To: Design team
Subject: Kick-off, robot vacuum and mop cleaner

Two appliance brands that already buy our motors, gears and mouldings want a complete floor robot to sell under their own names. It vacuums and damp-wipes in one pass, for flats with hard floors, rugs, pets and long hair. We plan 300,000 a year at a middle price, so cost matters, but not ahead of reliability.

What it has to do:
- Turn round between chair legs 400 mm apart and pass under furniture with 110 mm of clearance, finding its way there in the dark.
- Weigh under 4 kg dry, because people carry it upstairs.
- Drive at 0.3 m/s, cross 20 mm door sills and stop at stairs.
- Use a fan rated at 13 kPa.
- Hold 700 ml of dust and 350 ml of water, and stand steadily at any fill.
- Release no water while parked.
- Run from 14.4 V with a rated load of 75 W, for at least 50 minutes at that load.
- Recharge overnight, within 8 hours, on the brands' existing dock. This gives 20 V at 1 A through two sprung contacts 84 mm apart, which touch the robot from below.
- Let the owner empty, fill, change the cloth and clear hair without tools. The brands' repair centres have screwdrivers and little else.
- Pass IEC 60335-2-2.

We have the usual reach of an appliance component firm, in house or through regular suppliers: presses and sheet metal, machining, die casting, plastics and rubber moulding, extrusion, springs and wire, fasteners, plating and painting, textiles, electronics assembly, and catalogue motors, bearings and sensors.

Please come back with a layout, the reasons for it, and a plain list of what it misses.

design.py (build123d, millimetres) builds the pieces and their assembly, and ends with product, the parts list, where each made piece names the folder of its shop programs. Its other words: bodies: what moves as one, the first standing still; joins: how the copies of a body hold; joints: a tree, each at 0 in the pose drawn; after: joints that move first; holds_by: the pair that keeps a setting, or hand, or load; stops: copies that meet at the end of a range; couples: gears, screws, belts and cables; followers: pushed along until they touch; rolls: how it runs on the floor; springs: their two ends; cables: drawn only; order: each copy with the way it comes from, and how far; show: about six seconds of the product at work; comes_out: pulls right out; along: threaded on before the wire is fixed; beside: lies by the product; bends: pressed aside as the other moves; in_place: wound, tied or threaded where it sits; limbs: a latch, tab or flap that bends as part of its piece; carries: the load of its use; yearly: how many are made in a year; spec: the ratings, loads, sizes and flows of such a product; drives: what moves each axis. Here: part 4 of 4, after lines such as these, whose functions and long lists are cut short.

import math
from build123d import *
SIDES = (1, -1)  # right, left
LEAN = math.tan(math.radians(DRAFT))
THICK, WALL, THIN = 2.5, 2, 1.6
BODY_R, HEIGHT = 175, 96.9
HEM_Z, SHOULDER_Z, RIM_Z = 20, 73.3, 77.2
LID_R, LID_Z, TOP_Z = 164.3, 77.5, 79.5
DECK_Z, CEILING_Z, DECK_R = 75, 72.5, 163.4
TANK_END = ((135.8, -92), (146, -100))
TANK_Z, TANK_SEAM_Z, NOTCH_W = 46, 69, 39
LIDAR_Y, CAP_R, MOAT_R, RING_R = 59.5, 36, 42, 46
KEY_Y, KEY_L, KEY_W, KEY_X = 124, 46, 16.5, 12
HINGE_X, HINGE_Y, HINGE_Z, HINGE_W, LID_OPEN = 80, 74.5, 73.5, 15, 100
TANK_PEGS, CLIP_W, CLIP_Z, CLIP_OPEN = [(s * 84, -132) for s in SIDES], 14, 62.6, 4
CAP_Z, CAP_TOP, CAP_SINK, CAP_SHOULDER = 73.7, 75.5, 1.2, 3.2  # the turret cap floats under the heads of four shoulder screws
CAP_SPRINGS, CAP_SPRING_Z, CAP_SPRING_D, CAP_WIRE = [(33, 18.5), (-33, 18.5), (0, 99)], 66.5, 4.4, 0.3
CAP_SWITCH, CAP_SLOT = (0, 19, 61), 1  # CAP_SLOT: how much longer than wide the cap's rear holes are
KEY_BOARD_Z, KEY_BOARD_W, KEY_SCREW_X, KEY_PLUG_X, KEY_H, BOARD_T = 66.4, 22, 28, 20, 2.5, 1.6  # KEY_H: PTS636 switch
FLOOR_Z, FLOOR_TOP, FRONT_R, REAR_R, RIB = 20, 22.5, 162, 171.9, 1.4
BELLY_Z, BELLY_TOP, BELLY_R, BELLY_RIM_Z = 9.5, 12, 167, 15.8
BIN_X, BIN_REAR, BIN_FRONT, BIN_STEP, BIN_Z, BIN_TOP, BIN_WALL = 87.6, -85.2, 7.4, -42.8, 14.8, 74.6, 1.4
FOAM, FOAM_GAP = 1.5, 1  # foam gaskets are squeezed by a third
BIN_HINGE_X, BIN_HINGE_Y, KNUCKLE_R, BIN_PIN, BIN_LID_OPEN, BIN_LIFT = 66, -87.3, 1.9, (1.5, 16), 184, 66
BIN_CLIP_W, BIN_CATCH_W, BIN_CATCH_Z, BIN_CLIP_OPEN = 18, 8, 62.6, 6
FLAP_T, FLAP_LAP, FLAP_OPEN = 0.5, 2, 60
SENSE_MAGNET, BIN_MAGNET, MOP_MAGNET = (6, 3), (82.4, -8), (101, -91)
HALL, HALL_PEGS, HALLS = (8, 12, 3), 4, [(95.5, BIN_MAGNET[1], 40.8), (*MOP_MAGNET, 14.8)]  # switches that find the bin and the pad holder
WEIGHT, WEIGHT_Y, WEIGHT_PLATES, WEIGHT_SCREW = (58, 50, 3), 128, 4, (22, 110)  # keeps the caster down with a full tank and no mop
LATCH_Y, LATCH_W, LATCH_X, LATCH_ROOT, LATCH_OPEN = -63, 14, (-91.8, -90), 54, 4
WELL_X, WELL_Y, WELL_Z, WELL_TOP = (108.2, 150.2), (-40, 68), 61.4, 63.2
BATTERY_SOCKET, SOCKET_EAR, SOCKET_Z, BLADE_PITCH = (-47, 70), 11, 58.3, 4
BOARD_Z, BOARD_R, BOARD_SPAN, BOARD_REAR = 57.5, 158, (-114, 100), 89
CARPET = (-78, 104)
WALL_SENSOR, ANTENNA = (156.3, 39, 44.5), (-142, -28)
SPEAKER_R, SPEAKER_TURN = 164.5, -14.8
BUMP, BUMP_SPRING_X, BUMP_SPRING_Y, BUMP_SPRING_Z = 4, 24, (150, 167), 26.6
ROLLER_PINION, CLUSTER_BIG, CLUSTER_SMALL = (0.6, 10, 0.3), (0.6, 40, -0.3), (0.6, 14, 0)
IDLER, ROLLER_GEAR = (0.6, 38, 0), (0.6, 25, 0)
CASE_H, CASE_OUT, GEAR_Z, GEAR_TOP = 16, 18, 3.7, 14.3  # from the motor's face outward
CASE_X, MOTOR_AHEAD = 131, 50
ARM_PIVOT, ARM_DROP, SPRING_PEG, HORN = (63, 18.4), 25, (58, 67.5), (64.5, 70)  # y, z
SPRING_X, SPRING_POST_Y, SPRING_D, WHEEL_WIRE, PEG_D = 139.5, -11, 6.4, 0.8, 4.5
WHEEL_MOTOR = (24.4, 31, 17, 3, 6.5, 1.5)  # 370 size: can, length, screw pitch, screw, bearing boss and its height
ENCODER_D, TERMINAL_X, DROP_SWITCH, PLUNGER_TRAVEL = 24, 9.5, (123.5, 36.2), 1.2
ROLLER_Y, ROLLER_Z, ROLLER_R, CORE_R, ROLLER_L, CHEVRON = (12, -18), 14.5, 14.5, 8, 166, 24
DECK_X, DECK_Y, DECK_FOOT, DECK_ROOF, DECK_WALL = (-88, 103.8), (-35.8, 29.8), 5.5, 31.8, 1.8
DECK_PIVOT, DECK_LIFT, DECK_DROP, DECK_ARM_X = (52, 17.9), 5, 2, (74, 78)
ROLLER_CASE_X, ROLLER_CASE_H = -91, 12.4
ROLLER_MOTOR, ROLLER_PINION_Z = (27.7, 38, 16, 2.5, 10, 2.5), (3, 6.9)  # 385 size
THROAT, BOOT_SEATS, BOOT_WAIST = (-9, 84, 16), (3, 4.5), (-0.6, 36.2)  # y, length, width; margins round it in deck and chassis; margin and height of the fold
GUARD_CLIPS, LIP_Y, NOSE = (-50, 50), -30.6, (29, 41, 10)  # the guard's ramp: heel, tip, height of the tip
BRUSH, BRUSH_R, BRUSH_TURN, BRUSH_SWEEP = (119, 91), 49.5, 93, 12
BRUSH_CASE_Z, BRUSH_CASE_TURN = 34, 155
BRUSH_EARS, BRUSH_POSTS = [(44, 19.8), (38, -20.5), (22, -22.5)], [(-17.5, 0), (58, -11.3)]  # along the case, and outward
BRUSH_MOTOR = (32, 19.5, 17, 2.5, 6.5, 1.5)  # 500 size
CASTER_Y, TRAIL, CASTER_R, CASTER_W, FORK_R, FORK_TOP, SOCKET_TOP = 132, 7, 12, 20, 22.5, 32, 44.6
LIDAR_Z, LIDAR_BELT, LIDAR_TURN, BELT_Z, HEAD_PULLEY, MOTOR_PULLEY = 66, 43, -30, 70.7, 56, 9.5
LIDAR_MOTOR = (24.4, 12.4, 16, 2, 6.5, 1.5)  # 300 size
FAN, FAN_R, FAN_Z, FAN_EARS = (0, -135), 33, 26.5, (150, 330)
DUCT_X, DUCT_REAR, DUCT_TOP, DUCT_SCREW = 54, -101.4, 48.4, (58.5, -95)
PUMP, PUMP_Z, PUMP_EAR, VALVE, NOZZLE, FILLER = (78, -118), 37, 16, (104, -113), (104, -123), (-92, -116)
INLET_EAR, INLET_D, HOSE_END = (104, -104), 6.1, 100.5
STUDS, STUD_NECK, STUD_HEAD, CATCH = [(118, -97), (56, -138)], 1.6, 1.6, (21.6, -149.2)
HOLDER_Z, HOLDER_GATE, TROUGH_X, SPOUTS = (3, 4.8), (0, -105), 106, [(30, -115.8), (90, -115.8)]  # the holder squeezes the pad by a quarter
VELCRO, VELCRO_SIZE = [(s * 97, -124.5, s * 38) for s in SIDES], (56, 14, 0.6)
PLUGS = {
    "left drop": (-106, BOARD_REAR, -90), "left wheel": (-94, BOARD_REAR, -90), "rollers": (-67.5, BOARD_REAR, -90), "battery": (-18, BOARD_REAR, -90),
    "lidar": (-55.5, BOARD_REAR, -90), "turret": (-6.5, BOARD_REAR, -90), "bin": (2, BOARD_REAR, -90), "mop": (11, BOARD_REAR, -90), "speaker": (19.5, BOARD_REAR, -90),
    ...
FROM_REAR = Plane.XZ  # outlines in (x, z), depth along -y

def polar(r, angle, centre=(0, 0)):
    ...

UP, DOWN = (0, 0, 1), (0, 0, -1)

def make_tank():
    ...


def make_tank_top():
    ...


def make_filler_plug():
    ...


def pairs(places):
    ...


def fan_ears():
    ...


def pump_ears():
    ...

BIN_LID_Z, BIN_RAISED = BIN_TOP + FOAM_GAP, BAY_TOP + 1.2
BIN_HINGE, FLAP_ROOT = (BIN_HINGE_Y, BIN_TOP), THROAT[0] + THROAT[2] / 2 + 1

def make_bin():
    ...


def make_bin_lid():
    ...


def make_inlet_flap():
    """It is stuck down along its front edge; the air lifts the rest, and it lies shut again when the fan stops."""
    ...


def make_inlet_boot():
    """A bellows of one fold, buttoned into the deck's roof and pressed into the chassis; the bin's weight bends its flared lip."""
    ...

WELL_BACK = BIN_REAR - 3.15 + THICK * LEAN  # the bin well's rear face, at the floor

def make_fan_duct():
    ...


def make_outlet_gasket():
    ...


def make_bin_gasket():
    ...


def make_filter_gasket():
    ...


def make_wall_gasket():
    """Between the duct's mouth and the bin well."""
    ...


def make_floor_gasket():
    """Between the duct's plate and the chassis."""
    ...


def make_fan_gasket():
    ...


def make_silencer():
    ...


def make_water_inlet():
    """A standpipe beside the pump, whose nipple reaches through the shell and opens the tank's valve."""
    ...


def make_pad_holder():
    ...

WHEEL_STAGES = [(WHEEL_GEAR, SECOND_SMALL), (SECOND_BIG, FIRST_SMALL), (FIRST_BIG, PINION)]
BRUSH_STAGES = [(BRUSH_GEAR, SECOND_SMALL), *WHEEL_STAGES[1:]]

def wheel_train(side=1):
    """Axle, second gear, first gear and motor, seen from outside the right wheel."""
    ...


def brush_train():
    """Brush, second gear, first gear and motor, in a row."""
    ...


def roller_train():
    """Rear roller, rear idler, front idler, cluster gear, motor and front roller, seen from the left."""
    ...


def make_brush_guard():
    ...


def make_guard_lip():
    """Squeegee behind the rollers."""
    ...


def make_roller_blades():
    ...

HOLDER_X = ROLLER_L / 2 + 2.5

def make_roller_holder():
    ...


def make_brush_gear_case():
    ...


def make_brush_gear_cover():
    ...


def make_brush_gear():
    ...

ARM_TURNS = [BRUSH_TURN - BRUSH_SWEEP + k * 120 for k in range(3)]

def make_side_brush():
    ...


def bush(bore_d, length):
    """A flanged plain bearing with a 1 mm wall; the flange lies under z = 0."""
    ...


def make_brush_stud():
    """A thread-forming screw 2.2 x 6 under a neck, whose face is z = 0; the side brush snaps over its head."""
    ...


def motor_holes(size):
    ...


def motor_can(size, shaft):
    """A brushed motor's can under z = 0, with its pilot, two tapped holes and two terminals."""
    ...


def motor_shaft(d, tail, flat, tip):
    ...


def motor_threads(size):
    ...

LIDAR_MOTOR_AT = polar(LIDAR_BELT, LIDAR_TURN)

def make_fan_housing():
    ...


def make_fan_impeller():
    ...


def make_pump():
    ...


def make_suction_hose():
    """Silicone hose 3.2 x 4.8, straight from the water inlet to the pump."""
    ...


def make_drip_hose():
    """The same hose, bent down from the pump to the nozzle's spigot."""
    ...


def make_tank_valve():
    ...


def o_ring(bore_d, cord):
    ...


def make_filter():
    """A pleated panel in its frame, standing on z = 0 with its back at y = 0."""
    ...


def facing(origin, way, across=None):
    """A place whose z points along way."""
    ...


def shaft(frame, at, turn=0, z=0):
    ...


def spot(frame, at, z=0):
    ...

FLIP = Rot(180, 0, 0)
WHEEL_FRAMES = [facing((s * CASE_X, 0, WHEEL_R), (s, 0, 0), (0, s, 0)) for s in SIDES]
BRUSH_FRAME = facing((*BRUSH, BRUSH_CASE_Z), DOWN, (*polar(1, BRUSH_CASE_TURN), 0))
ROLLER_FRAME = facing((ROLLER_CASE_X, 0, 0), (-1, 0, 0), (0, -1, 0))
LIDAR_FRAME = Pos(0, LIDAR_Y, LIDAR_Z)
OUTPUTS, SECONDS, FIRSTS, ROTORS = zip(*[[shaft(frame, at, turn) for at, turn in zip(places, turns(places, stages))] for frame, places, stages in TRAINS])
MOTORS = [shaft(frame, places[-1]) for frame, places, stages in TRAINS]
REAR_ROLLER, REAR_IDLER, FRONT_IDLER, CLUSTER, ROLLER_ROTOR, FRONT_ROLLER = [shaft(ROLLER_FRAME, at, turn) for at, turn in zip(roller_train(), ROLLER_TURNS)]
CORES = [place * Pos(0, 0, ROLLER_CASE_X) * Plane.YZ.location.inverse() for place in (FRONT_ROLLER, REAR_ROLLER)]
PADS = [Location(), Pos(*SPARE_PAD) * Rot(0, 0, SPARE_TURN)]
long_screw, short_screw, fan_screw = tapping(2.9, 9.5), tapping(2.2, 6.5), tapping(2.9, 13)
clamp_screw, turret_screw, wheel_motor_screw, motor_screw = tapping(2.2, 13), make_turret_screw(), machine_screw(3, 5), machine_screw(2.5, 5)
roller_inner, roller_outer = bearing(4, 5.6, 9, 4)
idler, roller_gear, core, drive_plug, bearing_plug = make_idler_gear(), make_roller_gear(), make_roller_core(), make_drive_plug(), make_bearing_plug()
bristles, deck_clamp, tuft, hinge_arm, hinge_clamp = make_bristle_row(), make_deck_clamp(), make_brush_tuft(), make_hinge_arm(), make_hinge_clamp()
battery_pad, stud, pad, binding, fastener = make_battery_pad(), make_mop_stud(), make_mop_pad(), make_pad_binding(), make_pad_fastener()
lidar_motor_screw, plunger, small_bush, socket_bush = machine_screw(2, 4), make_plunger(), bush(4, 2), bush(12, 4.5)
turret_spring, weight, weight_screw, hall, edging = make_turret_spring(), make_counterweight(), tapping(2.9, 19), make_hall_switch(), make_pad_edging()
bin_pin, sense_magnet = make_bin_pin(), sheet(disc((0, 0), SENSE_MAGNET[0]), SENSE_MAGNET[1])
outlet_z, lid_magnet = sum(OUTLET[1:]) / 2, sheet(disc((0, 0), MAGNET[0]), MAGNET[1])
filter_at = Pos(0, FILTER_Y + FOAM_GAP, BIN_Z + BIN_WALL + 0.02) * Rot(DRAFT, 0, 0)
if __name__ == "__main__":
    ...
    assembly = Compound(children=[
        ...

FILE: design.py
        *[place * Pos(0, 0, ROLLER_CASE_X - ROLLER_L / 2) * FLIP * bearing_plug for place in (FRONT_ROLLER, REAR_ROLLER)],  # Bearing plug
        *[CORES[0] * Rot(a, 0, 0) * bristles for a in range(0, 360, 90)],  # Bristle row
        CORES[1] * make_roller_blades(),  # Roller blades-1
        *[facing((HOLDER_X + 0.5, y, ROLLER_Z), (1, 0, 0)) * roller_inner for y in ROLLER_Y],  # Roller bearing inner ring
        *[facing((HOLDER_X + 0.5, y, ROLLER_Z), (1, 0, 0)) * roller_outer for y in ROLLER_Y],  # Roller bearing outer ring
        Pos(HOLDER_X, 0, 0) * Plane.YZ.location * make_roller_holder(),  # Roller holder-1
        Location() * make_brush_guard(),  # Brush guard-1
        facing((0, LIP_Y, (DECK_FOOT + 0.5) / 2), (0, 1, 0), (1, 0, 0)) * make_guard_lip(),  # Guard lip-1
        Location() * make_inlet_boot(),  # Inlet boot-1
        BRUSH_FRAME * make_brush_gear_case(),  # Brush gear case-1
        BRUSH_FRAME * make_brush_gear_cover(),  # Brush gear cover-1
        *[shaft(BRUSH_FRAME, at, 0, CASE_H) * short_screw for at in BRUSH_POSTS],  # Brush case screw
        *[shaft(BRUSH_FRAME, at, 0, CASE_OUT) * fan_screw for at in BRUSH_EARS],  # Side drive screw
        MOTORS[2] * motor_can(BRUSH_MOTOR, 2),  # Brush motor-1
        ROTORS[2] * motor_shaft(2, -19, 3, 8.2),  # Brush motor rotor-1
        *[shaft(MOTORS[2], at, 0, WALL) * motor_screw for at in motor_holes(BRUSH_MOTOR)],  # Brush motor screw
        OUTPUTS[2] * make_brush_gear(),  # Brush gear-1
        BRUSH_FRAME * Pos(0, 0, GEAR_Z - 0.6) * FLIP * small_bush,  # Upper brush bush-1
        BRUSH_FRAME * Pos(0, 0, GEAR_TOP + 0.6) * bush(6, 5),  # Lower brush bush-1
        Pos(*BRUSH) * make_side_brush(),  # Side brush-1
        *[Pos(*BRUSH) * Rot(0, 0, a) * tuft for a in ARM_TURNS],  # Brush tuft
        Pos(*BRUSH, BRUSH_CASE_Z - 25.5) * FLIP * make_brush_stud(),  # Side brush stud-1
        Location() * make_bin(),  # Bin-1
        Location() * make_bin_lid(),  # Bin lid-1
        *[facing((s * (BIN_HINGE_X - BIN_PIN[1] / 2), *BIN_HINGE), (s, 0, 0)) * bin_pin for s in SIDES],  # Bin pin
        Location() * make_inlet_flap(),  # Inlet flap-1
        Pos(*BIN_MAGNET, BIN_RAISED) * sense_magnet,  # Bin magnet-1
        Pos(0, 0, BIN_LID_Z - FOAM) * make_bin_gasket(),  # Bin gasket-1
        filter_at * make_filter(),  # Filter-1
        filter_at * FROM_REAR.location * make_filter_gasket(),  # Filter gasket-1
        facing((0, BIN_REAR + (BIN_TOP - outlet_z) * LEAN, outlet_z), (0, -1, -LEAN), (1, 0, 0)) * make_outlet_gasket(),  # Outlet gasket-1
        Location() * make_fan_duct(),  # Fan duct-1
        Pos(0, 0, FLOOR_TOP - FOAM_GAP) * make_floor_gasket(),  # Floor gasket-1
        facing((0, WELL_BACK, FLOOR_TOP), (0, -1, LEAN), (1, 0, 0)) * make_wall_gasket(),  # Wall gasket-1
        *[Pos(x, y, FLOOR_TOP + WALL) * long_screw for x, y in pairs([DUCT_SCREW])],  # Duct screw

        Pos(*FAN, FLOOR_TOP + WALL) * make_fan_gasket(),  # Fan gasket-1
        Pos(*FAN, FAN_Z) * make_fan_housing(),  # Fan housing-1
        Pos(*FAN, FAN_Z) * make_fan_impeller(),  # Fan impeller-1
        *[Pos(x, y, FAN_Z + WALL) * fan_screw for x, y in fan_ears()],  # Fan screw
        facing((-58, -132, FLOOR_TOP + 10), (1, 0, 0), (0, 1, 0)) * make_silencer(),  # Silencer-1
        Location() * make_tank(),  # Tank-1
        Location() * make_tank_top(),  # Tank top-1
        Pos(*FILLER, RIM_Z - 1.2) * make_filler_plug(),  # Filler plug-1
        Pos(*VALVE, TANK_Z + 1.2) * make_tank_valve(),  # Tank valve-1
        Pos(*VALVE, TANK_Z + 2.9) * o_ring(7.5, 1.5),  # Valve ring-1
        Pos(*PUMP, FLOOR_TOP) * make_pump(),  # Pump-1
        *[Pos(x, y, FLOOR_TOP + WALL) * long_screw for x, y in pump_ears()],  # Pump screw
        Location() * make_water_inlet(),  # Water inlet-1
        Pos(*INLET_EAR, FLOOR_TOP + WALL) * long_screw,  # Inlet screw-1
        Location() * make_suction_hose(),  # Suction hose-1
        Location() * make_drip_hose(),  # Drip hose-1
        Location() * make_pad_holder(),  # Pad holder-1
        *[Pos(x, y, BELLY_Z) * stud for x, y in pairs(STUDS)],  # Mop stud
        Pos(*MOP_MAGNET, HOLDER_Z[1]) * sense_magnet,  # Mop magnet-1
        *[Pos(x, y, HOLDER_Z[0]) * Rot(0, 0, turn) * fastener for x, y, turn in VELCRO],  # Pad fastener
        *[place * pad for place in PADS],  # Mop pad
        *[place * binding for place in PADS],  # Pad binding
        *[place * edging for place in PADS],  # Pad edging
    ])


# ---------------------------------------------------------------- product
def made(material, finish, *names, **more):
    return {n: {"folder": n.lower().replace(" ", "_"), "material": material, "finish": finish, **more} for n in names}


def standard(name, *names):
    return {n: {"bought": name} for n in names}


def unit(name, finish, material, grams, **more):
    return {"bought": name, "finish": finish, "material": material, "grams": grams, **more}


def each(name, *numbers):
    return [f"{name}-{n}" for n in numbers]


def every(name, count):
    return each(name, *range(1, count + 1))


def put(copies, way=UP, travel=60, **more):
    return {"put": copies if isinstance(copies, list) else [copies], "from": list(way), "travel": travel, **more}


def group(name, first, steps, way=UP, travel=100, **more):
    """Builds a sub-assembly aside, and fits it."""
    return [{"group": name, "steps": [{"put": first if isinstance(first, list) else [first]}, *steps]}, put("@" + name, way, travel, **more)]


def hinge(name, on, at, axis, **more):
    return {"name": name, "type": "hinge", "on": on, "moves": name, "at": list(at), "axis": list(axis), **more}


def mesh(follows, drive, gear, driver, *copies):
    return {"follows": follows, "drive": drive, "ratio": -driver[1] / gear[1], "between": list(copies)}


X_WAY, HANDS = (1, 0, 0), ((1, 1, "right"), (2, -1, "left"))
WHITE, GREY, BLACK = "#f4f4f4 plastic", "#c3c7ca plastic", "black plastic"
WHEEL_MOTOR_NAME = "brushed DC motor 370 size, 12 V 3 W, 5400 rpm"
ROLLER_MOTOR_NAME = "brushed DC motor 385 size, 14.4 V 15 W, 10500 rpm"
BRUSH_MOTOR_NAME = "brushed DC motor 500 size, 12 V 2 W, 8000 rpm"
LIDAR_NAME = "360 degree laser distance sensor (lidar) 5 V 1.5 W"
LIDAR_MOTOR_NAME = "brushed DC motor 300 size with pulley, 5 V 0.3 W"
SWITCH_NAME = "subminiature microswitch with plunger, 30 V 0.1 A"
FAN_NAME = "brushless suction fan motor 14.4 V 42 W, 13 kPa, with driver and speed signal"


def reduction(n, name, output, stages, frame, places, on, axis):
    """Joints and couples of a three-stage gearbox, from its output back to the motor."""
    shafts = [name, f"{name} second gear", f"{name} first gear", f"{name} rotor"]
    gears = [output, f"Second gear-{n}", f"First gear-{n}", f"Pinion-{n}"]
    joints = [hinge(s, on, spot(frame, at, 7), axis) for s, at in zip(shafts, places)]
    return joints, [mesh(shafts[k + 1], shafts[k], small, big, gears[k + 1], gears[k]) for k, (big, small) in enumerate(stages)]


GEARBOXES = [reduction(n, f"{hand} wheel", f"Axle gear-{n}", WHEEL_STAGES, WHEEL_FRAMES[n - 1], wheel_train(s), f"{hand} arm", X_WAY) for n, s, hand in HANDS]
GEARBOXES.append(reduction(3, "side brush", "Brush gear-1", BRUSH_STAGES, BRUSH_FRAME, brush_train(), "frame", UP))


def wheel_bodies(n, s, hand):
    side = hand.capitalize()
    return {
        f"{hand} arm": [f"{side} gear case-1", f"{side} gear cover-1", *each("Wheel case screw", 3 * n - 2, 3 * n - 1, 3 * n), f"Wheel motor-{n}", f"Encoder board-{n}",
                        *each("Wheel motor screw", 2 * n - 1, 2 * n), *each("Gear pin", 2 * n - 1, 2 * n), f"Axle bearing outer ring-{n}", f"Stub bearing outer ring-{n}"],
        f"{hand} wheel": [f"{p}-{n}" for p in ("Axle gear", "Wheel hub", "Tyre", "Wheel screw", "Axle bearing inner ring", "Stub bearing inner ring")],
        f"{hand} wheel second gear": [f"Second gear-{n}"],
        f"{hand} wheel first gear": [f"First gear-{n}"],
        f"{hand} wheel rotor": [f"Wheel motor rotor-{n}", f"Pinion-{n}", f"Encoder magnet-{n}"],
        f"{hand} drop switch": [f"Drop plunger-{n}"],
    }


def wheel_joins(n, s, hand):
    side = hand.capitalize()
    pressed = [(f"Pinion-{n}", f"Wheel motor rotor-{n}"), (f"Pivot pin-{n}", f"{side} wheel mount-1"),
               (f"Axle bearing outer ring-{n}", f"{side} gear case-1"), (f"Stub bearing outer ring-{n}", f"{side} gear cover-1"),
               (f"Axle bearing inner ring-{n}", f"Axle gear-{n}"), (f"Stub bearing inner ring-{n}", f"Axle gear-{n}"),
               *[(pin, f"{side} gear case-1") for pin in each("Gear pin", 2 * n - 1, 2 * n)]]
    return [[*two, "press"] for two in pressed] + [[f"Tyre-{n}", f"Wheel hub-{n}", "overmould"], [f"Encoder board-{n}", f"Wheel motor-{n}", "solder"],
                                                    [f"Encoder magnet-{n}", f"Wheel motor rotor-{n}", "glue"]]


def wheel_steps(n, s, hand):
    side, out, back = hand.capitalize(), (s, 0, 0), (-s, 0, 0)
    return [*group(f"{hand} wheel module", f"{side} gear case-1", [
        put([f"Wheel motor-{n}", f"Wheel motor rotor-{n}"], back), put(each("Wheel motor screw", 2 * n - 1, 2 * n), out), put(f"Pinion-{n}", out),
        put(f"Encoder board-{n}", back), put(f"Encoder magnet-{n}", back), put(each("Gear pin", 2 * n - 1, 2 * n), out),
        put([f"Axle bearing inner ring-{n}", f"Axle bearing outer ring-{n}"], out), put(f"Axle gear-{n}", out), put(f"First gear-{n}", out), put(f"Second gear-{n}", out),
        put([f"Stub bearing inner ring-{n}", f"Stub bearing outer ring-{n}"], out), put(f"{side} gear cover-1", out), put(each("Wheel case screw", 3 * n - 2, 3 * n - 1, 3 * n), out),
        *group(f"{hand} tyred wheel", f"Wheel hub-{n}", [{"put": [f"Tyre-{n}"], "in_place": "poured"}], back, 60), put(f"Wheel screw-{n}", back),
        put(f"{side} wheel mount-1", (0, 1, 0)), put(f"Pivot pin-{n}", out)], DOWN),
        put(each("Mount screw", 3 * n - 2, 3 * n - 1, 3 * n), DOWN), put([f"Drop switch-{n}", f"Drop plunger-{n}"]), put(f"Wheel spring-{n}")]


def roller_steps(n, covering):
    return group(f"roller {n}", f"Roller core-{n}", [*covering, put(f"Drive plug-{n}", (-1, 0, 0)), put(f"Bearing plug-{n}", X_WAY)], (-1, 0, 0), 30)


CORES_FINISH = ["red rubber", "black rubber", "yellow rubber", "white rubber", "blue rubber", "green rubber"]


def lead(cores, d, plug, *way, body="frame", first=0):
    """Wires side by side from a part, along their way, into their plug on the main board."""
    x, y, angle = PLUGS[plug]
    points = [Vector(p) for p in (*way, (x, y, BOARD_Z + BOARD_T + 2.2))]
    headings = [points[1] - points[0], *[(b - a).normalized() + (c - b).normalized() for a, b, c in zip(points, points[1:], points[2:])], Vector(*polar(-1, angle))]
    across = [Vector(*polar(1, angle + 90))]
    for ahead in (h.normalized() for h in headings[-2::-1]):
        across.insert(0, (across[0] - ahead * across[0].dot(ahead)).normalized())
    plain = lambda v: [round(c, 2) for c in v]
    return [{"d": d, "finish": CORES_FINISH[first + core],
             "through": [[body if k == 0 else "frame", plain(p + side * d * (core - (cores - 1) / 2)), plain(h.normalized())] for k, (p, h, side) in enumerate(zip(points, headings, across))]}
            for core in range(cores)]


def round_edge(plug):
    """The loop by which a lead from below reaches a plug on the board's front edge."""
    return [(*polar(r, PLUGS[plug][2]), z) for r, z in ((157, 51.2), (163, 56.5))]


product = {
    "name": "Robot vacuum and mop",
    "yearly": 300000,
    "pieces": {
        **made("PC-ABS V0", WHITE, "Chassis", "Bottom cover"),
        **made("PA6-GF30", WHITE, "Right wheel mount", "Left wheel mount"),
        **made("ABS", WHITE, "Upper shell", "Front panel", "Lid", "Hinge arm", "Bumper", "Right gear case", "Left gear case", "Right gear cover",
               "Left gear cover", "Brush deck", "Roller gear case", "Roller gear cover", "Roller holder", "Brush gear case", "Brush gear cover", "Fan duct", "Water inlet"),
        **made("ABS", "#e2e4e5 plastic", "Bumper strip", "Brush guard", "Tank top"),
        **made("ABS", GREY, "Tank"),
        **made("ABS", "#a9adb1 plastic", "Pad holder"),
        **made("ABS", "clear", "Bin", "Bin lid"),
        **made("ABS", BLACK, "Wheel hub"),
        **made("ABS", "#e8501e plastic", "Roller core"),
        **made("PC-ABS", WHITE, "Turret cap"),
        **made("PC", "#26282a plastic", "Side window", "Front window"),
        **made("acetal (POM)", WHITE, "Hinge clamp", "Deck clamp", "Pinion", "Second gear", "Roller pinion", "Idler gear", "Drive plug", "Bearing plug"),
        **made("PA6", "#e6dfc8 plastic", "First gear", "Axle gear", "Brush gear", "Cluster gear", "Roller gear"),
        **made("PA6", GREY, "Caster fork"),
        **made("PA6", BLACK, "Caster roller"),
        **made("TPE", "black rubber", "Tyre"),
        **made("rubber", "black rubber", "Guard lip", "Inlet flap"),
        **made("TPU", "#e8501e plastic", "Roller blades"),
        **made("TPU", WHITE, "Side brush"),
        **made("silicone", WHITE, "Key pad"),
        **made("silicone", GREY, "Filler plug", "Inlet boot"),
        **made("foam", "black rubber", "Bin gasket", "Filter gasket", "Outlet gasket", "Wall gasket", "Floor gasket", "Fan gasket", "Silencer", "Battery pad"),
        **made("fabric", "#b4b4b4 fabric", "Mop pad"),
        **made("spring steel", "steel", "Wheel spring", "Bumper spring", "Turret spring"),
        **made("galvanised steel DX51D", "zinc steel", "Counterweight"),
        **made("cold-heading steel C10C", "nickel", "Caster stem", "Mop stud"),
        **made("phosphor bronze", "nickel", "Charging contact", flexible=True),
        **made("FR4", "green", "Main board", "Key board", "Encoder board"),
        **standard("TAPPING 2.9x9.5", "Cover screw", "Shell screw", "Board screw", "Lidar screw", "Mount screw", "Wheel screw", "Duct screw", "Pump screw", "Inlet screw"),
        **standard("TAPPING 2.2x6.5", "Hinge screw", "Socket screw", "Key board screw", "Strip screw", "Wheel case screw", "Roller case screw", "Deck screw", "Brush case screw"),
        **standard("TAPPING 2.9x19", "Weight screw"),
        **standard("TAPPING 2.2x13", "Deck clamp screw"),
        **standard("TAPPING 2.2x16", "Sensor screw"),
        **standard("TAPPING 2.9x13", "Fan screw", "Side drive screw"),
        # The motors' screws are bought with a thread-locking patch
        **standard("ISO7045 M2x4", "Lidar motor screw"),
        **standard("ISO7045 M3x5", "Wheel motor screw"),
        **standard("ISO7045 M2.5x5", "Roller motor screw", "Brush motor screw"),
        **standard("ISO2338 2x16", "Gear pin"),
        **standard("ISO2338 2x12", "Idler pin"),
        **standard("ISO2338 2.5x24", "Hinge pin"),
        **standard("ISO2338 3x32", "Pivot pin"),
        **standard("ISO2338 3x26", "Caster axle"),
        **standard("MAGNET 6x3", "Bin magnet", "Mop magnet"),
        **standard("MAGNET 6x1.5", "Lid magnet"),
        **standard("ORING 7.5x1.5", "Valve ring"),
        **standard("BEARING 688", "Axle bearing inner ring", "Axle bearing outer ring"),
        **standard("BEARING 685", "Stub bearing inner ring", "Stub bearing outer ring"),
        **standard("BEARING 684", "Roller bearing inner ring", "Roller bearing outer ring"),
        "Grip ring": unit("split grip ring of round spring wire 0.5, for a 5 mm caster stem", "steel", "spring steel", 0.02, flexible=True),
        "Bin pin": unit("hinge pin 1.5 x 16, knurled at one end", "steel", "steel", 0.22),
        "Turret screw": unit("thread-forming shoulder screw 2.2 x 6, shoulder 3.2 x 3", "zinc steel", "steel", 0.6,
                             threads=[{"male": True, "d": 2.2, "pitch": -0.8, "from": [0, 0, 0], "to": [0, 0, -6]}]),
        "Side brush stud": unit("thread-forming snap stud 2.2 x 6, neck 3.2, head 3.8", "zinc steel", "steel", 0.4,
                                threads=[{"male": True, "d": 2.2, "pitch": -0.8, "from": [0, 0, 0], "to": [0, 0, -6]}]),
        "Wheel motor": unit(WHEEL_MOTOR_NAME, "zinc steel", "steel", 51, threads=motor_threads(WHEEL_MOTOR)),
        "Wheel motor rotor": unit(WHEEL_MOTOR_NAME, "steel", "steel", 1.1),
        "Roller motor": unit(ROLLER_MOTOR_NAME, "zinc steel", "steel", 80, threads=motor_threads(ROLLER_MOTOR)),
        "Roller motor rotor": unit(ROLLER_MOTOR_NAME, "steel", "steel", 1.5),
        "Brush motor": unit(BRUSH_MOTOR_NAME, "zinc steel", "steel", 44, threads=motor_threads(BRUSH_MOTOR)),
        "Brush motor rotor": unit(BRUSH_MOTOR_NAME, "steel", "steel", 0.7),
        "Encoder magnet": unit("eight-pole ferrite encoder magnet 10 x 2.5, bore 2", BLACK, "ferrite", 0.8),
        "Lidar base": unit(LIDAR_NAME, BLACK, "ABS", 55),
        "Lidar head": unit(LIDAR_NAME, BLACK, "ABS", 60),
        "Lidar motor": unit(LIDAR_MOTOR_NAME, "zinc steel", "steel", 21, threads=motor_threads(LIDAR_MOTOR)),
        "Lidar pulley": unit(LIDAR_MOTOR_NAME, BLACK, "steel", 1),
        "Lidar belt": unit("round drive belt 58 x 1.5", "black rubber", "rubber", 0.4),  # stretched by 8%
        "Fan housing": unit(FAN_NAME, BLACK, "PBT", 95),
        "Fan impeller": unit(FAN_NAME, GREY, "PBT", 25),
        "Pump": unit("peristaltic pump with gear motor, 5 V 1 W, 1 to 5 ml/min", WHITE, "ABS", 42),
        "Suction hose": unit("silicone hose 3.2 x 4.8, 14 long", "clear", "silicone", 0.2, tube=4.8),
        "Drip hose": unit("silicone hose 3.2 x 4.8, 29 long", "clear", "silicone", 0.4, tube=4.8),
        "Tank valve": unit("spring-loaded tank valve cartridge 10 x 10 with lip seal", WHITE, "acetal (POM)", 1),
        "Filter": unit("pleated HEPA filter panel 124 x 49 x 10", WHITE, "paper", 18),
        "Battery": unit("lithium-ion battery pack 4S2P 18650, 14.4 V 5200 mAh, with protection board and thermistor", "#2456b8 plastic", "lithium-ion cells", 400),
        "Battery socket": unit("three-pole blade socket for a battery pack, 4 mm pitch, 10 A", BLACK, "PBT", 2),
        "Cliff sensor": unit("infrared cliff sensor module 3.3 V with snap hooks", BLACK, "PC", 3),
        "Wall sensor": unit("infrared wall distance sensor module 3.3 V", BLACK, "PC", 2),
        "Carpet sensor": unit("ultrasonic carpet sensor module 3.3 V, in a rubber sleeve of 16.5", "black rubber", "rubber", 4),
        "Speaker": unit("speaker 20 mm, 8 ohm 1 W", BLACK, "steel", 4),
        **{name: unit(SWITCH_NAME, BLACK, "PBT", 0.6) for name in ("Drop switch", "Turret switch")},
        **{name: unit(SWITCH_NAME, WHITE, "PBT", 0.03) for name in ("Drop plunger", "Turret plunger")},
        "Hall switch": unit("omnipolar Hall switch module 3.3 V, 2 mT, self-adhesive", BLACK, "PBT", 0.5),
        "Antenna": unit("self-adhesive flexible 2.4 GHz antenna 24 x 8", BLACK, "polyimide", 0.1),
        "Socket bush": unit("oiled sintered bronze flanged bush 12 x 14 x 5", "bronze", "sintered bronze", 1.5),
        "Lower brush bush": unit("oiled sintered bronze flanged bush 6 x 8 x 5.5", "bronze", "sintered bronze", 0.9),
        **{name: unit("oiled sintered bronze flanged bush 4 x 6 x 2.5", "bronze", "sintered bronze", 0.35) for name in ("Roller bush", "Upper brush bush")},
        "Bumper switch": unit("slotted optical switch EE-SX1070, 8 mm gap", BLACK, "PC", 0.8),
        "Bristle row": unit("nylon bristle strip, 6 mm pile", BLACK, "nylon bristle", 1.5),
        "Brush tuft": unit("nylon bristle tuft, 27 long", "#77797b plastic", "nylon bristle", 0.3),
        "Pad binding": unit("woven binding tape with a welt, folded to 6", "#77797b fabric", "fabric", 3),
        "Pad edging": unit("overlock seam of polyester thread, 3 wide", "#a0a0a0 fabric", "fabric", 1),
        "Pad fastener": unit("hook-and-loop patch 56 x 14, hook side self-adhesive", GREY, "fabric", 0.5),
    },
    "bodies": {
        "frame": ["Chassis-1"],
        **wheel_bodies(*HANDS[0]),
        **wheel_bodies(*HANDS[1]),
        "caster": ["Caster fork-1", "Caster stem-1", "Grip ring-1", "Caster axle-1"],
        "caster roller": ["Caster roller-1"],
        "deck": ["Brush deck-1", "Brush guard-1", "Guard lip-1", "Roller holder-1", "Roller gear case-1", "Roller gear cover-1", "Roller motor-1", *every("Roller case screw", 4),
                 *every("Deck screw", 3), *every("Roller motor screw", 2), *every("Idler pin", 3), *every("Roller bearing outer ring", 2), *every("Socket bush", 2), *every("Roller bush", 2)],
        "front roller": ["Roller gear-1", "Roller core-1", "Drive plug-1", "Bearing plug-1", "Roller bearing inner ring-1", *every("Bristle row", 4)],
        "rear roller": ["Roller gear-2", "Roller core-2", "Drive plug-2", "Bearing plug-2", "Roller bearing inner ring-2", "Roller blades-1"],
        "front idler": ["Idler gear-1"],
        "rear idler": ["Idler gear-2"],
        "cluster": ["Cluster gear-1"],
        "roller rotor": ["Roller motor rotor-1", "Roller pinion-1"],
        "side brush": ["Brush gear-1", "Side brush-1", "Side brush stud-1", *every("Brush tuft", 3)],
        "side brush second gear": ["Second gear-3"],
        "side brush first gear": ["First gear-3"],
        "side brush rotor": ["Brush motor rotor-1", "Pinion-3"],
        "lidar": ["Lidar head-1"],
        "lidar rotor": ["Lidar pulley-1"],
        "fan": ["Fan impeller-1"],
        "bumper": ["Bumper-1", "Bumper strip-1", "Side window-1", "Front window-1", *every("Strip screw", 8)],
        "lid": ["Lid-1", *every("Hinge arm", 2), *every("Hinge pin", 2), *every("Lid magnet", 2)],
        "turret": ["Turret cap-1"],
        "turret switch": ["Turret plunger-1"],
        "bin": ["Bin-1", *every("Bin pin", 2), "Inlet flap-1", "Bin magnet-1", "Filter-1", "Filter gasket-1", "Outlet gasket-1"],
        "bin lid": ["Bin lid-1", "Bin gasket-1"],
        "tank": ["Tank-1", "Tank top-1", "Filler plug-1", "Tank valve-1", "Valve ring-1"],
    },
    "joins": [
        *wheel_joins(*HANDS[0]),
        *wheel_joins(*HANDS[1]),
        *[[*two, "press"] for two in (
            ("Pinion-3", "Brush motor rotor-1"), ("Gear pin-5", "Brush gear case-1"), ("Gear pin-6", "Brush gear case-1"), ("Roller pinion-1", "Roller motor rotor-1"),
            ("Caster stem-1", "Caster fork-1"), ("Upper brush bush-1", "Brush gear case-1"), ("Lower brush bush-1", "Brush gear cover-1"),
            ("Inlet boot-1", "Chassis-1"), ("Carpet sensor-1", "Chassis-1"), ("Turret switch-1", "Chassis-1"), *[(stud, "Bottom cover-1") for stud in every("Mop stud", 4)],
            ("Tank valve-1", "Tank-1"), ("Filler plug-1", "Tank top-1"), ("Suction hose-1", "Pump-1"), ("Drip hose-1", "Pump-1"), ("Drip hose-1", "Chassis-1"),
            ("Suction hose-1", "Water inlet-1"), *[(pin, "Roller gear case-1") for pin in every("Idler pin", 3)])],
        *[[f"{a}-{n}", b.format(n), "press"] for n in (1, 2) for a, b in (
            ("Drive plug", "Roller core-{}"), ("Bearing plug", "Roller core-{}"), ("Roller bearing outer ring", "Roller holder-1"),
            ("Socket bush", "Roller gear case-1"), ("Roller bush", "Roller gear cover-1"), ("Hinge pin", "Hinge arm-{}"), ("Bin pin", "Bin-1"))],
        *[[*two, "glue"] for two in (
            ("Side window-1", "Bumper-1"), ("Front window-1", "Bumper-1"), ("Speaker-1", "Chassis-1"), ("Antenna-1", "Chassis-1"), ("Silencer-1", "Chassis-1"), ("Fan gasket-1", "Fan duct-1"),
            ("Outlet gasket-1", "Bin-1"), ("Bin gasket-1", "Bin lid-1"), ("Filter gasket-1", "Filter-1"), ("Wall gasket-1", "Chassis-1"), ("Floor gasket-1", "Chassis-1"),
            ("Guard lip-1", "Brush guard-1"), *[(pad, "Battery-1") for pad in every("Battery pad", 2)], *zip(every("Lid magnet", 4), ("Lid-1", "Lid-1", "Upper shell-1", "Upper shell-1")),
            ("Inlet flap-1", "Bin-1"), ("Bin magnet-1", "Bin-1"), ("Mop magnet-1", "Pad holder-1"), *[(hall, "Chassis-1") for hall in every("Hall switch", 2)],
            *[(patch_, "Pad holder-1") for patch_ in every("Pad fastener", 2)])],
        *[[row, "Roller core-1", "glue"] for row in every("Bristle row", 4)],
        *[[patch_, "Mop pad-1", "sew"] for patch_ in every("Pad fastener", 2)],
        *[[f"{hem}-{n}", f"Mop pad-{n}", "sew"] for hem in ("Pad binding", "Pad edging") for n in (1, 2)],
        *[[arm, "Lid-1", "weld"] for arm in every("Hinge arm", 2)],
        *[[switch, "Main board-1", "solder"] for switch in every("Bumper switch", 2)],
        *[["Side brush-1", bundle, "overmould"] for bundle in every("Brush tuft", 3)],
        ["Roller blades-1", "Roller core-2", "overmould"],
        ["Tank top-1", "Tank-1", "weld"],
        ["Front panel-1", "Upper shell-1", "snap"],
        ["Brush guard-1", "Brush deck-1", "snap"],
        ["Side brush-1", "Side brush stud-1", "snap"],
        ["Caster axle-1", "Caster fork-1", "snap"],
        *[[sensor, "Chassis-1", "snap"] for sensor in every("Cliff sensor", 4)],
        *[[contact, "Chassis-1", "clamp"] for contact in every("Charging contact", 2)],
        ["Pad holder-1", "Bottom cover-1", "snap"],  # it slides off to the rear when its two clips are pinched
    ],
    "joints": [
        *[hinge(f"{hand} arm", "frame", (s * (CASE_X - 4), *ARM_PIVOT), X_WAY, range=[0, ARM_DROP], lifted=True) for n, s, hand in HANDS],
        *[joint for joints, couples in GEARBOXES for joint in joints],
        *[{"name": f"{hand} drop switch", "type": "slide", "on": "frame", "moves": f"{hand} drop switch", "at": [s * DROP_SWITCH[0], DROP_SWITCH[1] + 2, WELL_TOP + 4], "axis": [0, -1, 0],
           "range": [0, PLUNGER_TRAVEL]} for n, s, hand in HANDS],
        hinge("caster", "frame", (0, CASTER_Y, 38), UP),
        hinge("caster roller", "caster", (0, CASTER_Y - TRAIL, CASTER_R), X_WAY),
        hinge("deck", "frame", (0, *DECK_PIVOT), (-1, 0, 0), range=[-DECK_DROP, DECK_LIFT], holds_by="load", lifted=True),  # its weight lies on the rollers, and the floor carries them
        *[hinge(name, "deck", spot(ROLLER_FRAME, at, 7), X_WAY) for name, at in zip(("rear roller", "rear idler", "front idler", "cluster", "roller rotor", "front roller"), roller_train())],
        hinge("lidar", "frame", (0, LIDAR_Y, LIDAR_Z), UP),
        hinge("lidar rotor", "frame", spot(LIDAR_FRAME, LIDAR_MOTOR_AT), UP),
        hinge("fan", "frame", (*FAN, FAN_Z + 18), DOWN),
        hinge("lid", "frame", (0, HINGE_Y, HINGE_Z), (-1, 0, 0), range=[0, LID_OPEN], holds_by="hand"),  # magnets hold it shut, and its weight holds it open past centre
        # The bumper also rocks, and gives 3 mm to either side, which its cam windows turn into travel to the rear
        {"name": "bumper", "type": "slide", "on": "frame", "moves": "bumper", "at": [0, 150, DECK_Z], "axis": [0, -1, 0], "range": [0, BUMP]},
        # The turret cap also rocks under its front screws' heads, so that a knock from the front sinks its rear
        {"name": "turret", "type": "slide", "on": "frame", "moves": "turret", "at": [0, LIDAR_Y, CAP_Z], "axis": list(DOWN), "range": [0, CAP_SINK]},
        {"name": "turret switch", "type": "slide", "on": "frame", "moves": "turret switch", "at": [0, CAP_SWITCH[1] + 1.1, CAP_SWITCH[2] + 2], "axis": list(DOWN), "range": [0, PLUNGER_TRAVEL]},
        # Latch and clip hold bin and tank at home; the hand holds them on the way
        *[{"name": name, "type": "slide", "on": "frame", "moves": name, "at": [0, y, 60], "axis": list(UP), "range": [0, lift], "comes_out": True, "after": {"lid": LID_OPEN, **latch}, "holds_by": "hand"}
          for name, y, lift, latch in (("bin", -40, BIN_LIFT, {"bin latch": LATCH_OPEN}), ("tank", -125, 36, {"tank clip": CLIP_OPEN}))],
        hinge("bin lid", "bin", (0, *BIN_HINGE), X_WAY, range=[0, BIN_LID_OPEN], holds_by="hand", after={"lid": LID_OPEN, "bin latch": LATCH_OPEN, "bin": BIN_LIFT, "bin lid clip": BIN_CLIP_OPEN}),
    ],
    "limbs": [
        {"name": "bin latch", "of": "Bin-1", "box": [[LATCH_X[0] - 2, LATCH_Y - LATCH_W, LATCH_ROOT], [LATCH_X[1] + 1, LATCH_Y + LATCH_W, TOP_Z]],
         "at": [sum(LATCH_X) / 2, LATCH_Y, LATCH_ROOT], "axis": [0, 1, 0], "range": [0, LATCH_OPEN]},
        {"name": "bin lid clip", "of": "Bin lid-1", "box": [[-BIN_CLIP_W / 2 - 0.5, BIN_FRONT - 0.3, BIN_CATCH_Z - 6], [BIN_CLIP_W / 2 + 0.5, BIN_FRONT + 5, BIN_LID_Z - 0.3]],
         "at": [0, BIN_FRONT + 1.6, BIN_LID_Z - 0.3], "axis": list(X_WAY), "range": [0, BIN_CLIP_OPEN]},
        {"name": "inlet flap", "of": "Inlet flap-1", "box": [[-THROAT[1], FLAP_ROOT - 2 * THROAT[2], BIN_RAISED], [THROAT[1], FLAP_ROOT, BIN_RAISED + 4]],
         "at": [0, FLAP_ROOT, BIN_RAISED + BIN_WALL + FLAP_T / 2], "axis": [-1, 0, 0], "range": [0, FLAP_OPEN]},
        # No finger works this clip: its ramp bends it as the tank is pulled up with about 13 N
        {"name": "tank clip", "of": "Tank top-1", "box": [[-CLIP_W / 2 - 0.3, TANK_END[0][1] - 2.5, CLIP_Z - 5], [CLIP_W / 2 + 0.3, TANK_END[0][1] + 2, RIM_Z - THIN - 0.3]],
         "at": [0, TANK_END[0][1] - 0.9, RIM_Z - THIN - 0.3], "axis": [-1, 0, 0], "range": [0, CLIP_OPEN]},
    ],
    "followers": [{"joint": f"{hand} drop switch", "between": [f"Drop plunger-{n}", f"{hand.capitalize()} gear case-1"], "toward": -1} for n, s, hand in HANDS]
                 + [{"joint": "turret switch", "between": ["Turret plunger-1", "Turret cap-1"], "toward": -1}],
    "stops": [
        *[{"joint": f"{hand} arm", "at": at, "between": [f"{hand.capitalize()} gear case-1", "Chassis-1"]} for n, s, hand in HANDS for at in (0, ARM_DROP)],
        {"joint": "deck", "at": -DECK_DROP, "between": ["Brush deck-1", "Bottom cover-1"]},
        {"joint": "deck", "at": DECK_LIFT, "between": ["Brush deck-1", "Chassis-1"]},
        {"joint": "lid", "at": 0, "between": ["Lid-1", "Upper shell-1"]},
        {"joint": "lid", "at": LID_OPEN, "between": ["Hinge arm-1", "Upper shell-1"]},
        {"joint": "bumper", "at": 0, "between": ["Bumper strip-1", "Chassis-1"]},
        {"joint": "bumper", "at": BUMP, "between": ["Bumper-1", "Chassis-1"]},
        {"joint": "turret", "at": 0, "between": ["Turret cap-1", "Turret screw-1"]},
        {"joint": "turret", "at": CAP_SINK, "between": ["Turret cap-1", "Upper shell-1"]},
        {"joint": "bin lid", "at": BIN_LID_OPEN, "between": ["Bin lid-1", "Bin-1"]},
        {"joint": "bin", "at": 0, "between": ["Bin-1", "Chassis-1"]},
        {"joint": "tank", "at": 0, "between": ["Tank-1", "Upper shell-1"]},
    ],
    "couples": [
        *[couple for joints, couples in GEARBOXES for couple in couples],
        mesh("front idler", "front roller", IDLER, ROLLER_GEAR, "Idler gear-1", "Roller gear-1"),
        mesh("rear idler", "front idler", IDLER, IDLER, "Idler gear-2", "Idler gear-1"),
        mesh("rear roller", "rear idler", ROLLER_GEAR, IDLER, "Roller gear-2", "Idler gear-2"),
        mesh("cluster", "front idler", CLUSTER_SMALL, IDLER, "Cluster gear-1", "Idler gear-1"),
        mesh("roller rotor", "cluster", ROLLER_PINION, CLUSTER_BIG, "Roller pinion-1", "Cluster gear-1"),
        {"follows": "lidar rotor", "drive": "lidar", "between": ["Lidar pulley-1", "Lidar head-1"], "belt": "Lidar belt-1"},
    ],
    "drives": [
        *[{"joint": f"{hand} wheel", "by": [f"Wheel motor-{n}", f"Wheel motor rotor-{n}"], "rated": 0.15, "peak": 0.6, "speed": 490} for n, s, hand in HANDS],
        {"joint": "front roller", "by": ["Roller motor-1", "Roller motor rotor-1"], "rated": 0.07, "peak": 0.14, "speed": 7200},
        {"joint": "side brush", "by": ["Brush motor-1", "Brush motor rotor-1"], "rated": 0.04, "peak": 0.2, "speed": 1080},
        {"joint": "lidar", "by": ["Lidar motor-1", "Lidar pulley-1"], "rated": 0.003, "peak": 0.01, "speed": 1980},
        {"joint": "fan", "by": ["Fan housing-1", "Fan impeller-1"], "rated": 0.008, "peak": 0.015, "speed": 216000},
    ],
    "rolls": {"along": [0, 1, 0], "wheels": [["right wheel", "Tyre-1"], ["left wheel", "Tyre-2"], ["caster roller", "Caster roller-1"]]},
    "bends": [["Inlet boot-1", "Brush deck-1"]],
    "springs": [
        *[{"copy": f"Wheel spring-{n}", "from": ["frame", [s * SPRING_X, SPRING_POST_Y - PEG_D / 2, SPRING_PEG[1]]],
           "to": [f"{hand} arm", [s * SPRING_X, SPRING_PEG[0] + PEG_D / 2, SPRING_PEG[1]]]} for n, s, hand in HANDS],
        *[{"copy": f"Bumper spring-{n}", "from": ["frame", [s * BUMP_SPRING_X, BUMP_SPRING_Y[0], BUMP_SPRING_Z]],
           "to": ["bumper", [s * BUMP_SPRING_X, BUMP_SPRING_Y[1], BUMP_SPRING_Z]]} for n, s, hand in HANDS],
        *[{"copy": f"Turret spring-{n}", "from": ["frame", [x, y, CAP_SPRING_Z]], "to": ["turret", [x, y, CAP_Z]]} for n, (x, y) in enumerate(CAP_SPRINGS, 1)],
    ],
    # Rails: dock 20 V 1 A (contacts, dock lead) > MAX1873T charger, 16.8 V 1 A > battery 14.4 V (socket, battery lead, 10 A fuse) > motor rail 14.4 V, 5 A and 8 A at its peak,
    # through a 50 A switch that the watchdog holds on. Logic: 5 V 1.5 A and 3.3 V 0.6 A by converter and regulator, from dock or battery through a switch that the power key
    # or the dock closes and the controller holds; switched off, only leakage flows.
    # Wheels: a DRV8871 bridge each, 1 A; encoders: timer inputs; both by the wheel leads. Rollers: DRV8870, 2 A, roller lead. Fan: its own driver, 3.4 A, with
    # PWM and speed signal, fan lead. Side brush (pulsed down to 12 V, as are the wheels), pump and lidar motor (5 V): a low-side MOSFET each, by their leads. Rollers and
    # side brush have a shunt each, by which the controller finds a jam and stops them. Lidar data: serial, lidar lead.
    # Cliff, wall and carpet sensors: analogue inputs, by the side, cliff and carpet leads. Drop and turret switches, the Hall switches of bin and pad holder, and the keys: inputs,
    # by their leads; without the bin neither fan nor brushes run. Bumper switches and dock receiver stand on the main board. Speaker: amplifier, speaker lead.
    # There is no brake and no stop button.
    "cables": [wire for wires in (
        lead(3, 1.8, "battery", (BATTERY_SOCKET[0] + 4, BATTERY_SOCKET[1], 58.5), (-36, 70, 58.8), (-27, 73, 59.6), (-19.5, 81, 61)),
        *[lead(6, 0.9, f"{hand} wheel", (s * 98, 50, 42.9), (s * 92.5, 51.5, 44.5), (s * 94.5, 56, 50.5), (s * 94.5, 60, 56), (s * 94.5, 68, 54), (s * 94.5, 71, 45),
               (s * 94.5, 76, 40), (s * 94.5, 81, 45), (s * 94, 81, 56), body=f"{hand} arm") for n, s, hand in HANDS],  # the loop pays out as the arm drops
        lead(2, 0.8, "right drop", (117.1, 36.2, 66), (112, 40, 66), (110, 60, 65.5), (111, 80, 64), (112, 94, 62.5), (107, 101, 61.8)),
        lead(2, 0.8, "left drop", (-117.1, 36.2, 66), (-112, 40, 66), (-110, 60, 65.5), (-107, 78, 63.5)),
        lead(2, 1.5, "rollers", (-52, 33, 60), (-44, 37, 61), (-46, 46, 60), (-60, 52, 60), (-66.5, 62, 61), body="deck"),
        lead(2, 1.1, "side brush", (66.3, 120, 53.6), (65, 125, 56), (65, 134, 53), *round_edge("side brush")),
        lead(4, 0.8, "lidar", (-20.5, 64, 62), (-31, 68, 63), (-43, 73, 64.5), (-53, 75, 64.5), (-55.5, 82, 62.5)),  # plugged in beside the lidar, once that is down
        lead(2, 0.8, "lidar motor", (46, 40, 53.6), (49, 41.5, 52), (50, 44, 55), (47, 51, 58), (45, 60, 61), (44, 72, 63.5), (42.5, 81, 62)),
        lead(2, 0.8, "turret", (-6.4, CAP_SWITCH[1], 62.5), (-11, 21, 61), (-11, 34, 57), (-8, 50, 55.8), (-6.5, 76, 56), (-6.5, 84, 60)),
        lead(3, 0.8, "bin", (HALLS[0][0], -2, 42.8), (95, 10, 44), (86, 20, 45), (50, 22, 45), (16, 31, 48), (5, 42, 55), (2, 55, 55.8), (2, 76, 56), (2, 84, 60)),
        lead(3, 0.8, "mop", (*MOP_MAGNET, 17.8), (101, -90, 26), (102, -82, 34), (103, -60, 41), (103, -40, 44), (102, 8, 46), (88, 24, 48), (50, 26, 48), (20, 33, 49.5), (12, 43, 55), (11, 55, 55.8), (11, 76, 56), (11, 84, 60)),
        lead(5, 0.8, "keys", (KEY_PLUG_X, KEY_Y - KEY_BOARD_W / 2, 68.8), (22, 108, 68.4), (32, 105, 67.6), (44, 106, 66.6), (49, 111.5, 66), (44, 116.5, 65), (30, 116, 63.8), (21, 110.5, 62.4)),  # slack to lift the shell
        lead(4, 1.2, "fan", (14, -135, 52.4), (28, -126, 51), (38, -109, 48), (50, -105, 42), (62, -101, 36), (87, -96, 34), (96, -83, 38), (95, -48, 48), (96, 0, 60), (88, 20, 63), (70, 38, 62), (67.5, 56, 62), (67.3, 70, 62), (64, 80, 62)),
        lead(2, 0.9, "pump", (48, -118, 34), (42, -114, 35), (46, -107, 37), (70, -98, 40), (93, -92, 41), (101, -75, 44), (101, -45, 50), (101, 0, 53), (94, 22, 56), (64, 34, 58), (53, 50, 59), (49.5, 66, 60)),
        lead(2, 0.8, "speaker", (161, -42.5, 56), (158, -46, 60), (135, -47, 60), (110, -47, 58), (100, -30, 57), (100, 0, 57), (92, 17, 58), (62, 29, 60), (52, 46, 62), (46, 58, 57), (38, 68, 56.5), (24, 75, 57), (19.5, 83, 60.5)),
        lead(3, 0.8, "right side", (157, -9, 26), (156.5, -3, 42), (156, 24, 59), (154.5, 58, 65), (144, 77, 65), (124, 104, 62), (108, 112, 61.8)),
        lead(3, 0.8, "right side", (WALL_SENSOR[0], WALL_SENSOR[1] + 5.5, 54.5), (156, 50, 60), (153, 66, 66), (143, 80, 66), (125, 106, 63.5), (108, 113, 63)),
        lead(3, 0.8, "left side", (-157, -9, 26), (-156.5, -3, 42), (-156, 24, 59), (-154.5, 58, 65), (-144, 77, 65), (-130, 97, 62)),
        *[lead(3, 0.8, f"{hand} cliff", (s * 57, 141, 26), (s * 56, 141, 40), *round_edge(f"{hand} cliff")) for n, s, hand in HANDS],
        lead(3, 0.8, "carpet", (*CARPET, 23), (-76, 110, 40), (-65, 133, 50), *round_edge("carpet")),
        lead(1, 1.4, "dock", (42, 127.5, 28), (41, 128, 40), (32, 133, 49), (16, 143, 50), (-12, 149, 50), *round_edge("dock")),
        lead(1, 1.4, "dock", (-42, 127.5, 28), (-41, 128, 40), (-32, 134, 49), (-22, 144, 50), *round_edge("dock"), first=1),
        lead(1, 1.1, "antenna", (ANTENNA[0], -17, 63.6), (-147, -6, 64.5), (-149, 30, 65.5), (-147.5, 62, 65), (-133, 84, 65.5), (-104, 94, 67), (-82, 101, 67), (-70, 108, 64), first=1),
    ) for wire in wires],
    # Tyres, roller blades and side brush are "poured": they are moulded over their inserts
    "order": [
        {"put": ["Chassis-1"]},
        put("Floor gasket-1"), put("Wall gasket-1", (0, -1, 0), 10), put("Battery socket-1"), put(every("Socket screw", 2)),
        put("Fan duct-1"), put(every("Duct screw", 2)), put("Fan gasket-1"), put(["Fan housing-1", "Fan impeller-1"]), put(every("Fan screw", 2)), put("Silencer-1"),
        *group("pump", "Pump-1", [put("Suction hose-1", X_WAY, 15), put("Water inlet-1", X_WAY, 15)]), put(every("Pump screw", 2)), put("Inlet screw-1"),
        {"put": ["Drip hose-1"], "in_place": "threaded"},
        # All that has a lead goes in, and the contacts' leads are soldered on, while the chassis is open
        put(every("Charging contact", 2), DOWN), put(every("Cliff sensor", 4), DOWN), put("Carpet sensor-1", DOWN),
        put(every("Hall switch", 2)), put(["Turret switch-1", "Turret plunger-1"]),
        put("Speaker-1", (*polar(1, SPEAKER_TURN), 0), 30), put("Wall sensor-1"), put("Sensor screw-1"), put("Antenna-1"),
        *[put(plate) for plate in every("Counterweight", WEIGHT_PLATES)], put(every("Weight screw", 2)),
        *group("deck", "Brush deck-1", [
            *group("roller gearbox", "Roller gear case-1", [
                put(["Roller motor-1", "Roller motor rotor-1"], X_WAY),
                *[put(copies, (-1, 0, 0)) for copies in (every("Roller motor screw", 2), "Roller pinion-1", every("Idler pin", 3), every("Socket bush", 2), "Cluster gear-1",
                                                         every("Roller gear", 2), "Idler gear-1", "Idler gear-2")],
                *group("roller gearbox cover", "Roller gear cover-1", [put(every("Roller bush", 2), X_WAY, 10)], (-1, 0, 0), 30), put(every("Roller case screw", 4), (-1, 0, 0))], (-1, 0, 0)),
            put(every("Deck screw", 3), X_WAY, 210)], DOWN),
        put(every("Deck clamp", 2), DOWN), put(every("Deck clamp screw", 2), DOWN), put("Inlet boot-1"),
        *wheel_steps(*HANDS[0]),
        *wheel_steps(*HANDS[1]),

        *group("side drive", "Brush gear case-1", [
            put(["Brush motor-1", "Brush motor rotor-1"]),
            *[put(copies, DOWN) for copies in (every("Brush motor screw", 2), "Pinion-3", each("Gear pin", 5, 6), "Upper brush bush-1", "Brush gear-1", "First gear-3", "Second gear-3")],
            *group("side drive cover", "Brush gear cover-1", [put("Lower brush bush-1", UP, 10)], DOWN, 30), put(every("Brush case screw", 2), DOWN)], DOWN),
        put(every("Side drive screw", 3), DOWN),
        *group("main board", "Main board-1", [put(every("Bumper switch", 2))]), put(every("Board screw", 5)),
        *group("lidar", ["Lidar base-1", "Lidar head-1"], [put(["Lidar motor-1", "Lidar pulley-1"], DOWN), put(every("Lidar motor screw", 2)), {"put": ["Lidar belt-1"], "in_place": "wound"}]), put(every("Lidar screw", 4)),
        *group("upper shell", "Upper shell-1", [put(each("Lid magnet", 3, 4)), put("Key board-1", DOWN), put(every("Key board screw", 2), DOWN)]), put(every("Shell screw", 10), DOWN, 70),
        put(every("Bumper spring", 2), (0, 1, 0), 30),
        *group("bumper", "Bumper-1", [put("Side window-1", (-1, 0, 0), 20), put("Front window-1", (0, -1, 0), 20)], (0, 1, 0), 190),
        put("Bumper strip-1", DOWN), put(every("Strip screw", 8), DOWN),
        put(every("Turret spring", 3)), put("Turret cap-1"), put(every("Turret screw", 4)),
        *group("bin", "Bin-1", [put("Inlet flap-1"), put("Bin magnet-1", DOWN), *group("filter", "Filter-1", [put("Filter gasket-1", (0, -1, 0), 10)], (0, -LEAN, 1), 80),
                                *group("bin lid", "Bin lid-1", [put("Bin gasket-1", DOWN, 30)]), put("Bin pin-1", X_WAY, 40), put("Bin pin-2", (-1, 0, 0), 40), put("Outlet gasket-1", (0, -1, 0))]),
        *group("tank", "Tank-1", [*group("valve", "Tank valve-1", [{"put": ["Valve ring-1"], "in_place": "opened"}]), put("Tank top-1"), put("Filler plug-1")]),
        *group("lid", "Lid-1", [put(every("Lid magnet", 2), DOWN), put(every("Hinge arm", 2), DOWN), put("Hinge pin-1", X_WAY, 25), put("Hinge pin-2", (-1, 0, 0), 25)]),
        put(every("Hinge clamp", 2)), put(every("Hinge screw", 4)), put("Key pad-1"), put("Front panel-1"),
        *group("battery", "Battery-1", [put(every("Battery pad", 2))], DOWN),
        *group("bottom cover", "Bottom cover-1", [put(every("Mop stud", 4), DOWN)], DOWN), put(every("Cover screw", 8), DOWN),
        *group("caster", "Caster fork-1", [put("Caster stem-1", DOWN), {"put": ["Grip ring-1"], "in_place": "opened"},
                                           *group("caster roller", "Caster roller-1", [put("Caster axle-1", X_WAY)], DOWN, 30)], DOWN),
        {"group": "rollers", "steps": [
            {"put": ["Roller holder-1"]},
            *[put([f"Roller bearing inner ring-{n}", f"Roller bearing outer ring-{n}"], (-1, 0, 0), 20) for n in (1, 2)],
            *roller_steps(1, [put(f"Bristle row-{k + 1}", [round(v, 3) for v in (CORES[0] * Rot(90 * k + CHEVRON / 2, 0, 0)).y_axis.direction], 20) for k in range(4)]),
            *roller_steps(2, [{"put": ["Roller blades-1"], "in_place": "poured"}])]},
        {"put": ["@rollers"], "path": [[7, 0, 0], [0, 0, -50]]},
        *group("guard", "Brush guard-1", [put("Guard lip-1", (0, 1, 0), 10)], DOWN),
        put("Side brush stud-1", DOWN), *group("side brush", every("Brush tuft", 3), [{"put": ["Side brush-1"], "in_place": "poured"}], DOWN),
        *group("mop", "Pad holder-1", [put("Mop magnet-1"), put(every("Pad fastener", 2), DOWN),
                                       *group("pad", "Mop pad-1", [put("Pad edging-1"), put("Pad binding-1", (0, 1, 0), 20)], X_WAY, 320)], (0, -1, 0), 110),
        *group("spare pad", "Mop pad-2", [put("Pad edging-2"), put("Pad binding-2", (0, -1, 0), 20)]),
    ],
    "carries": [{"on": ["Tank-1"], "newtons": 3.5}, {"on": ["Bin-1"], "newtons": 2}],
    "beside": ["Mop pad-2", "Pad binding-2", "Pad edging-2"],
    "show": [
        {"move": {"roll": 300, "front roller": -1440, "side brush": 1080, "lidar": 1080, "fan": 3600}, "seconds": 2.2, "steady": True},
        {"move": {"bumper": BUMP, "turret": CAP_SINK, "deck": DECK_LIFT}, "seconds": 0.4},
        {"move": {"roll": 0, "bumper": 0, "turret": 0, "deck": 0, "front roller": -2520, "side brush": 1800, "lidar": 1800, "fan": 6120}, "seconds": 1.5, "steady": True},
        {"move": {"lid": LID_OPEN}, "seconds": 0.9},
        {"move": {"bin latch": LATCH_OPEN, "tank clip": CLIP_OPEN}, "seconds": 0.2},
        {"move": {"bin": BIN_LIFT, "tank": 36}, "seconds": 0.6},
        {"move": {"bin lid clip": BIN_CLIP_OPEN}, "seconds": 0.1},
        {"move": {"bin lid": 110}, "seconds": 0.5},
        {"move": {"bin lid": 0}, "seconds": 0.4},
        {"move": {"bin lid clip": 0}, "seconds": 0.1},
        {"move": {"bin": 0, "tank": 0}, "seconds": 0.5},
        {"move": {"bin latch": 0, "tank clip": 0, "lid": 0}, "seconds": 0.7},
    ],
    "spec": {"size": [None, None, HEIGHT], "grams": 3500, "volts": 14.4, "watts": 75, "flows": [
        {"of": "air", "in": [0, THROAT[0], DECK_ROOF - 1], "out": [*polar(BODY_R - 6, 245), 33], "open": {"inlet flap": FLAP_OPEN}, "bore": 10},
        {"of": "water", "in": [VALVE[0] - 15, VALVE[1], TANK_Z + 5], "out": [*NOZZLE, BELLY_TOP + 2], "bore": 1},
    ]},
}
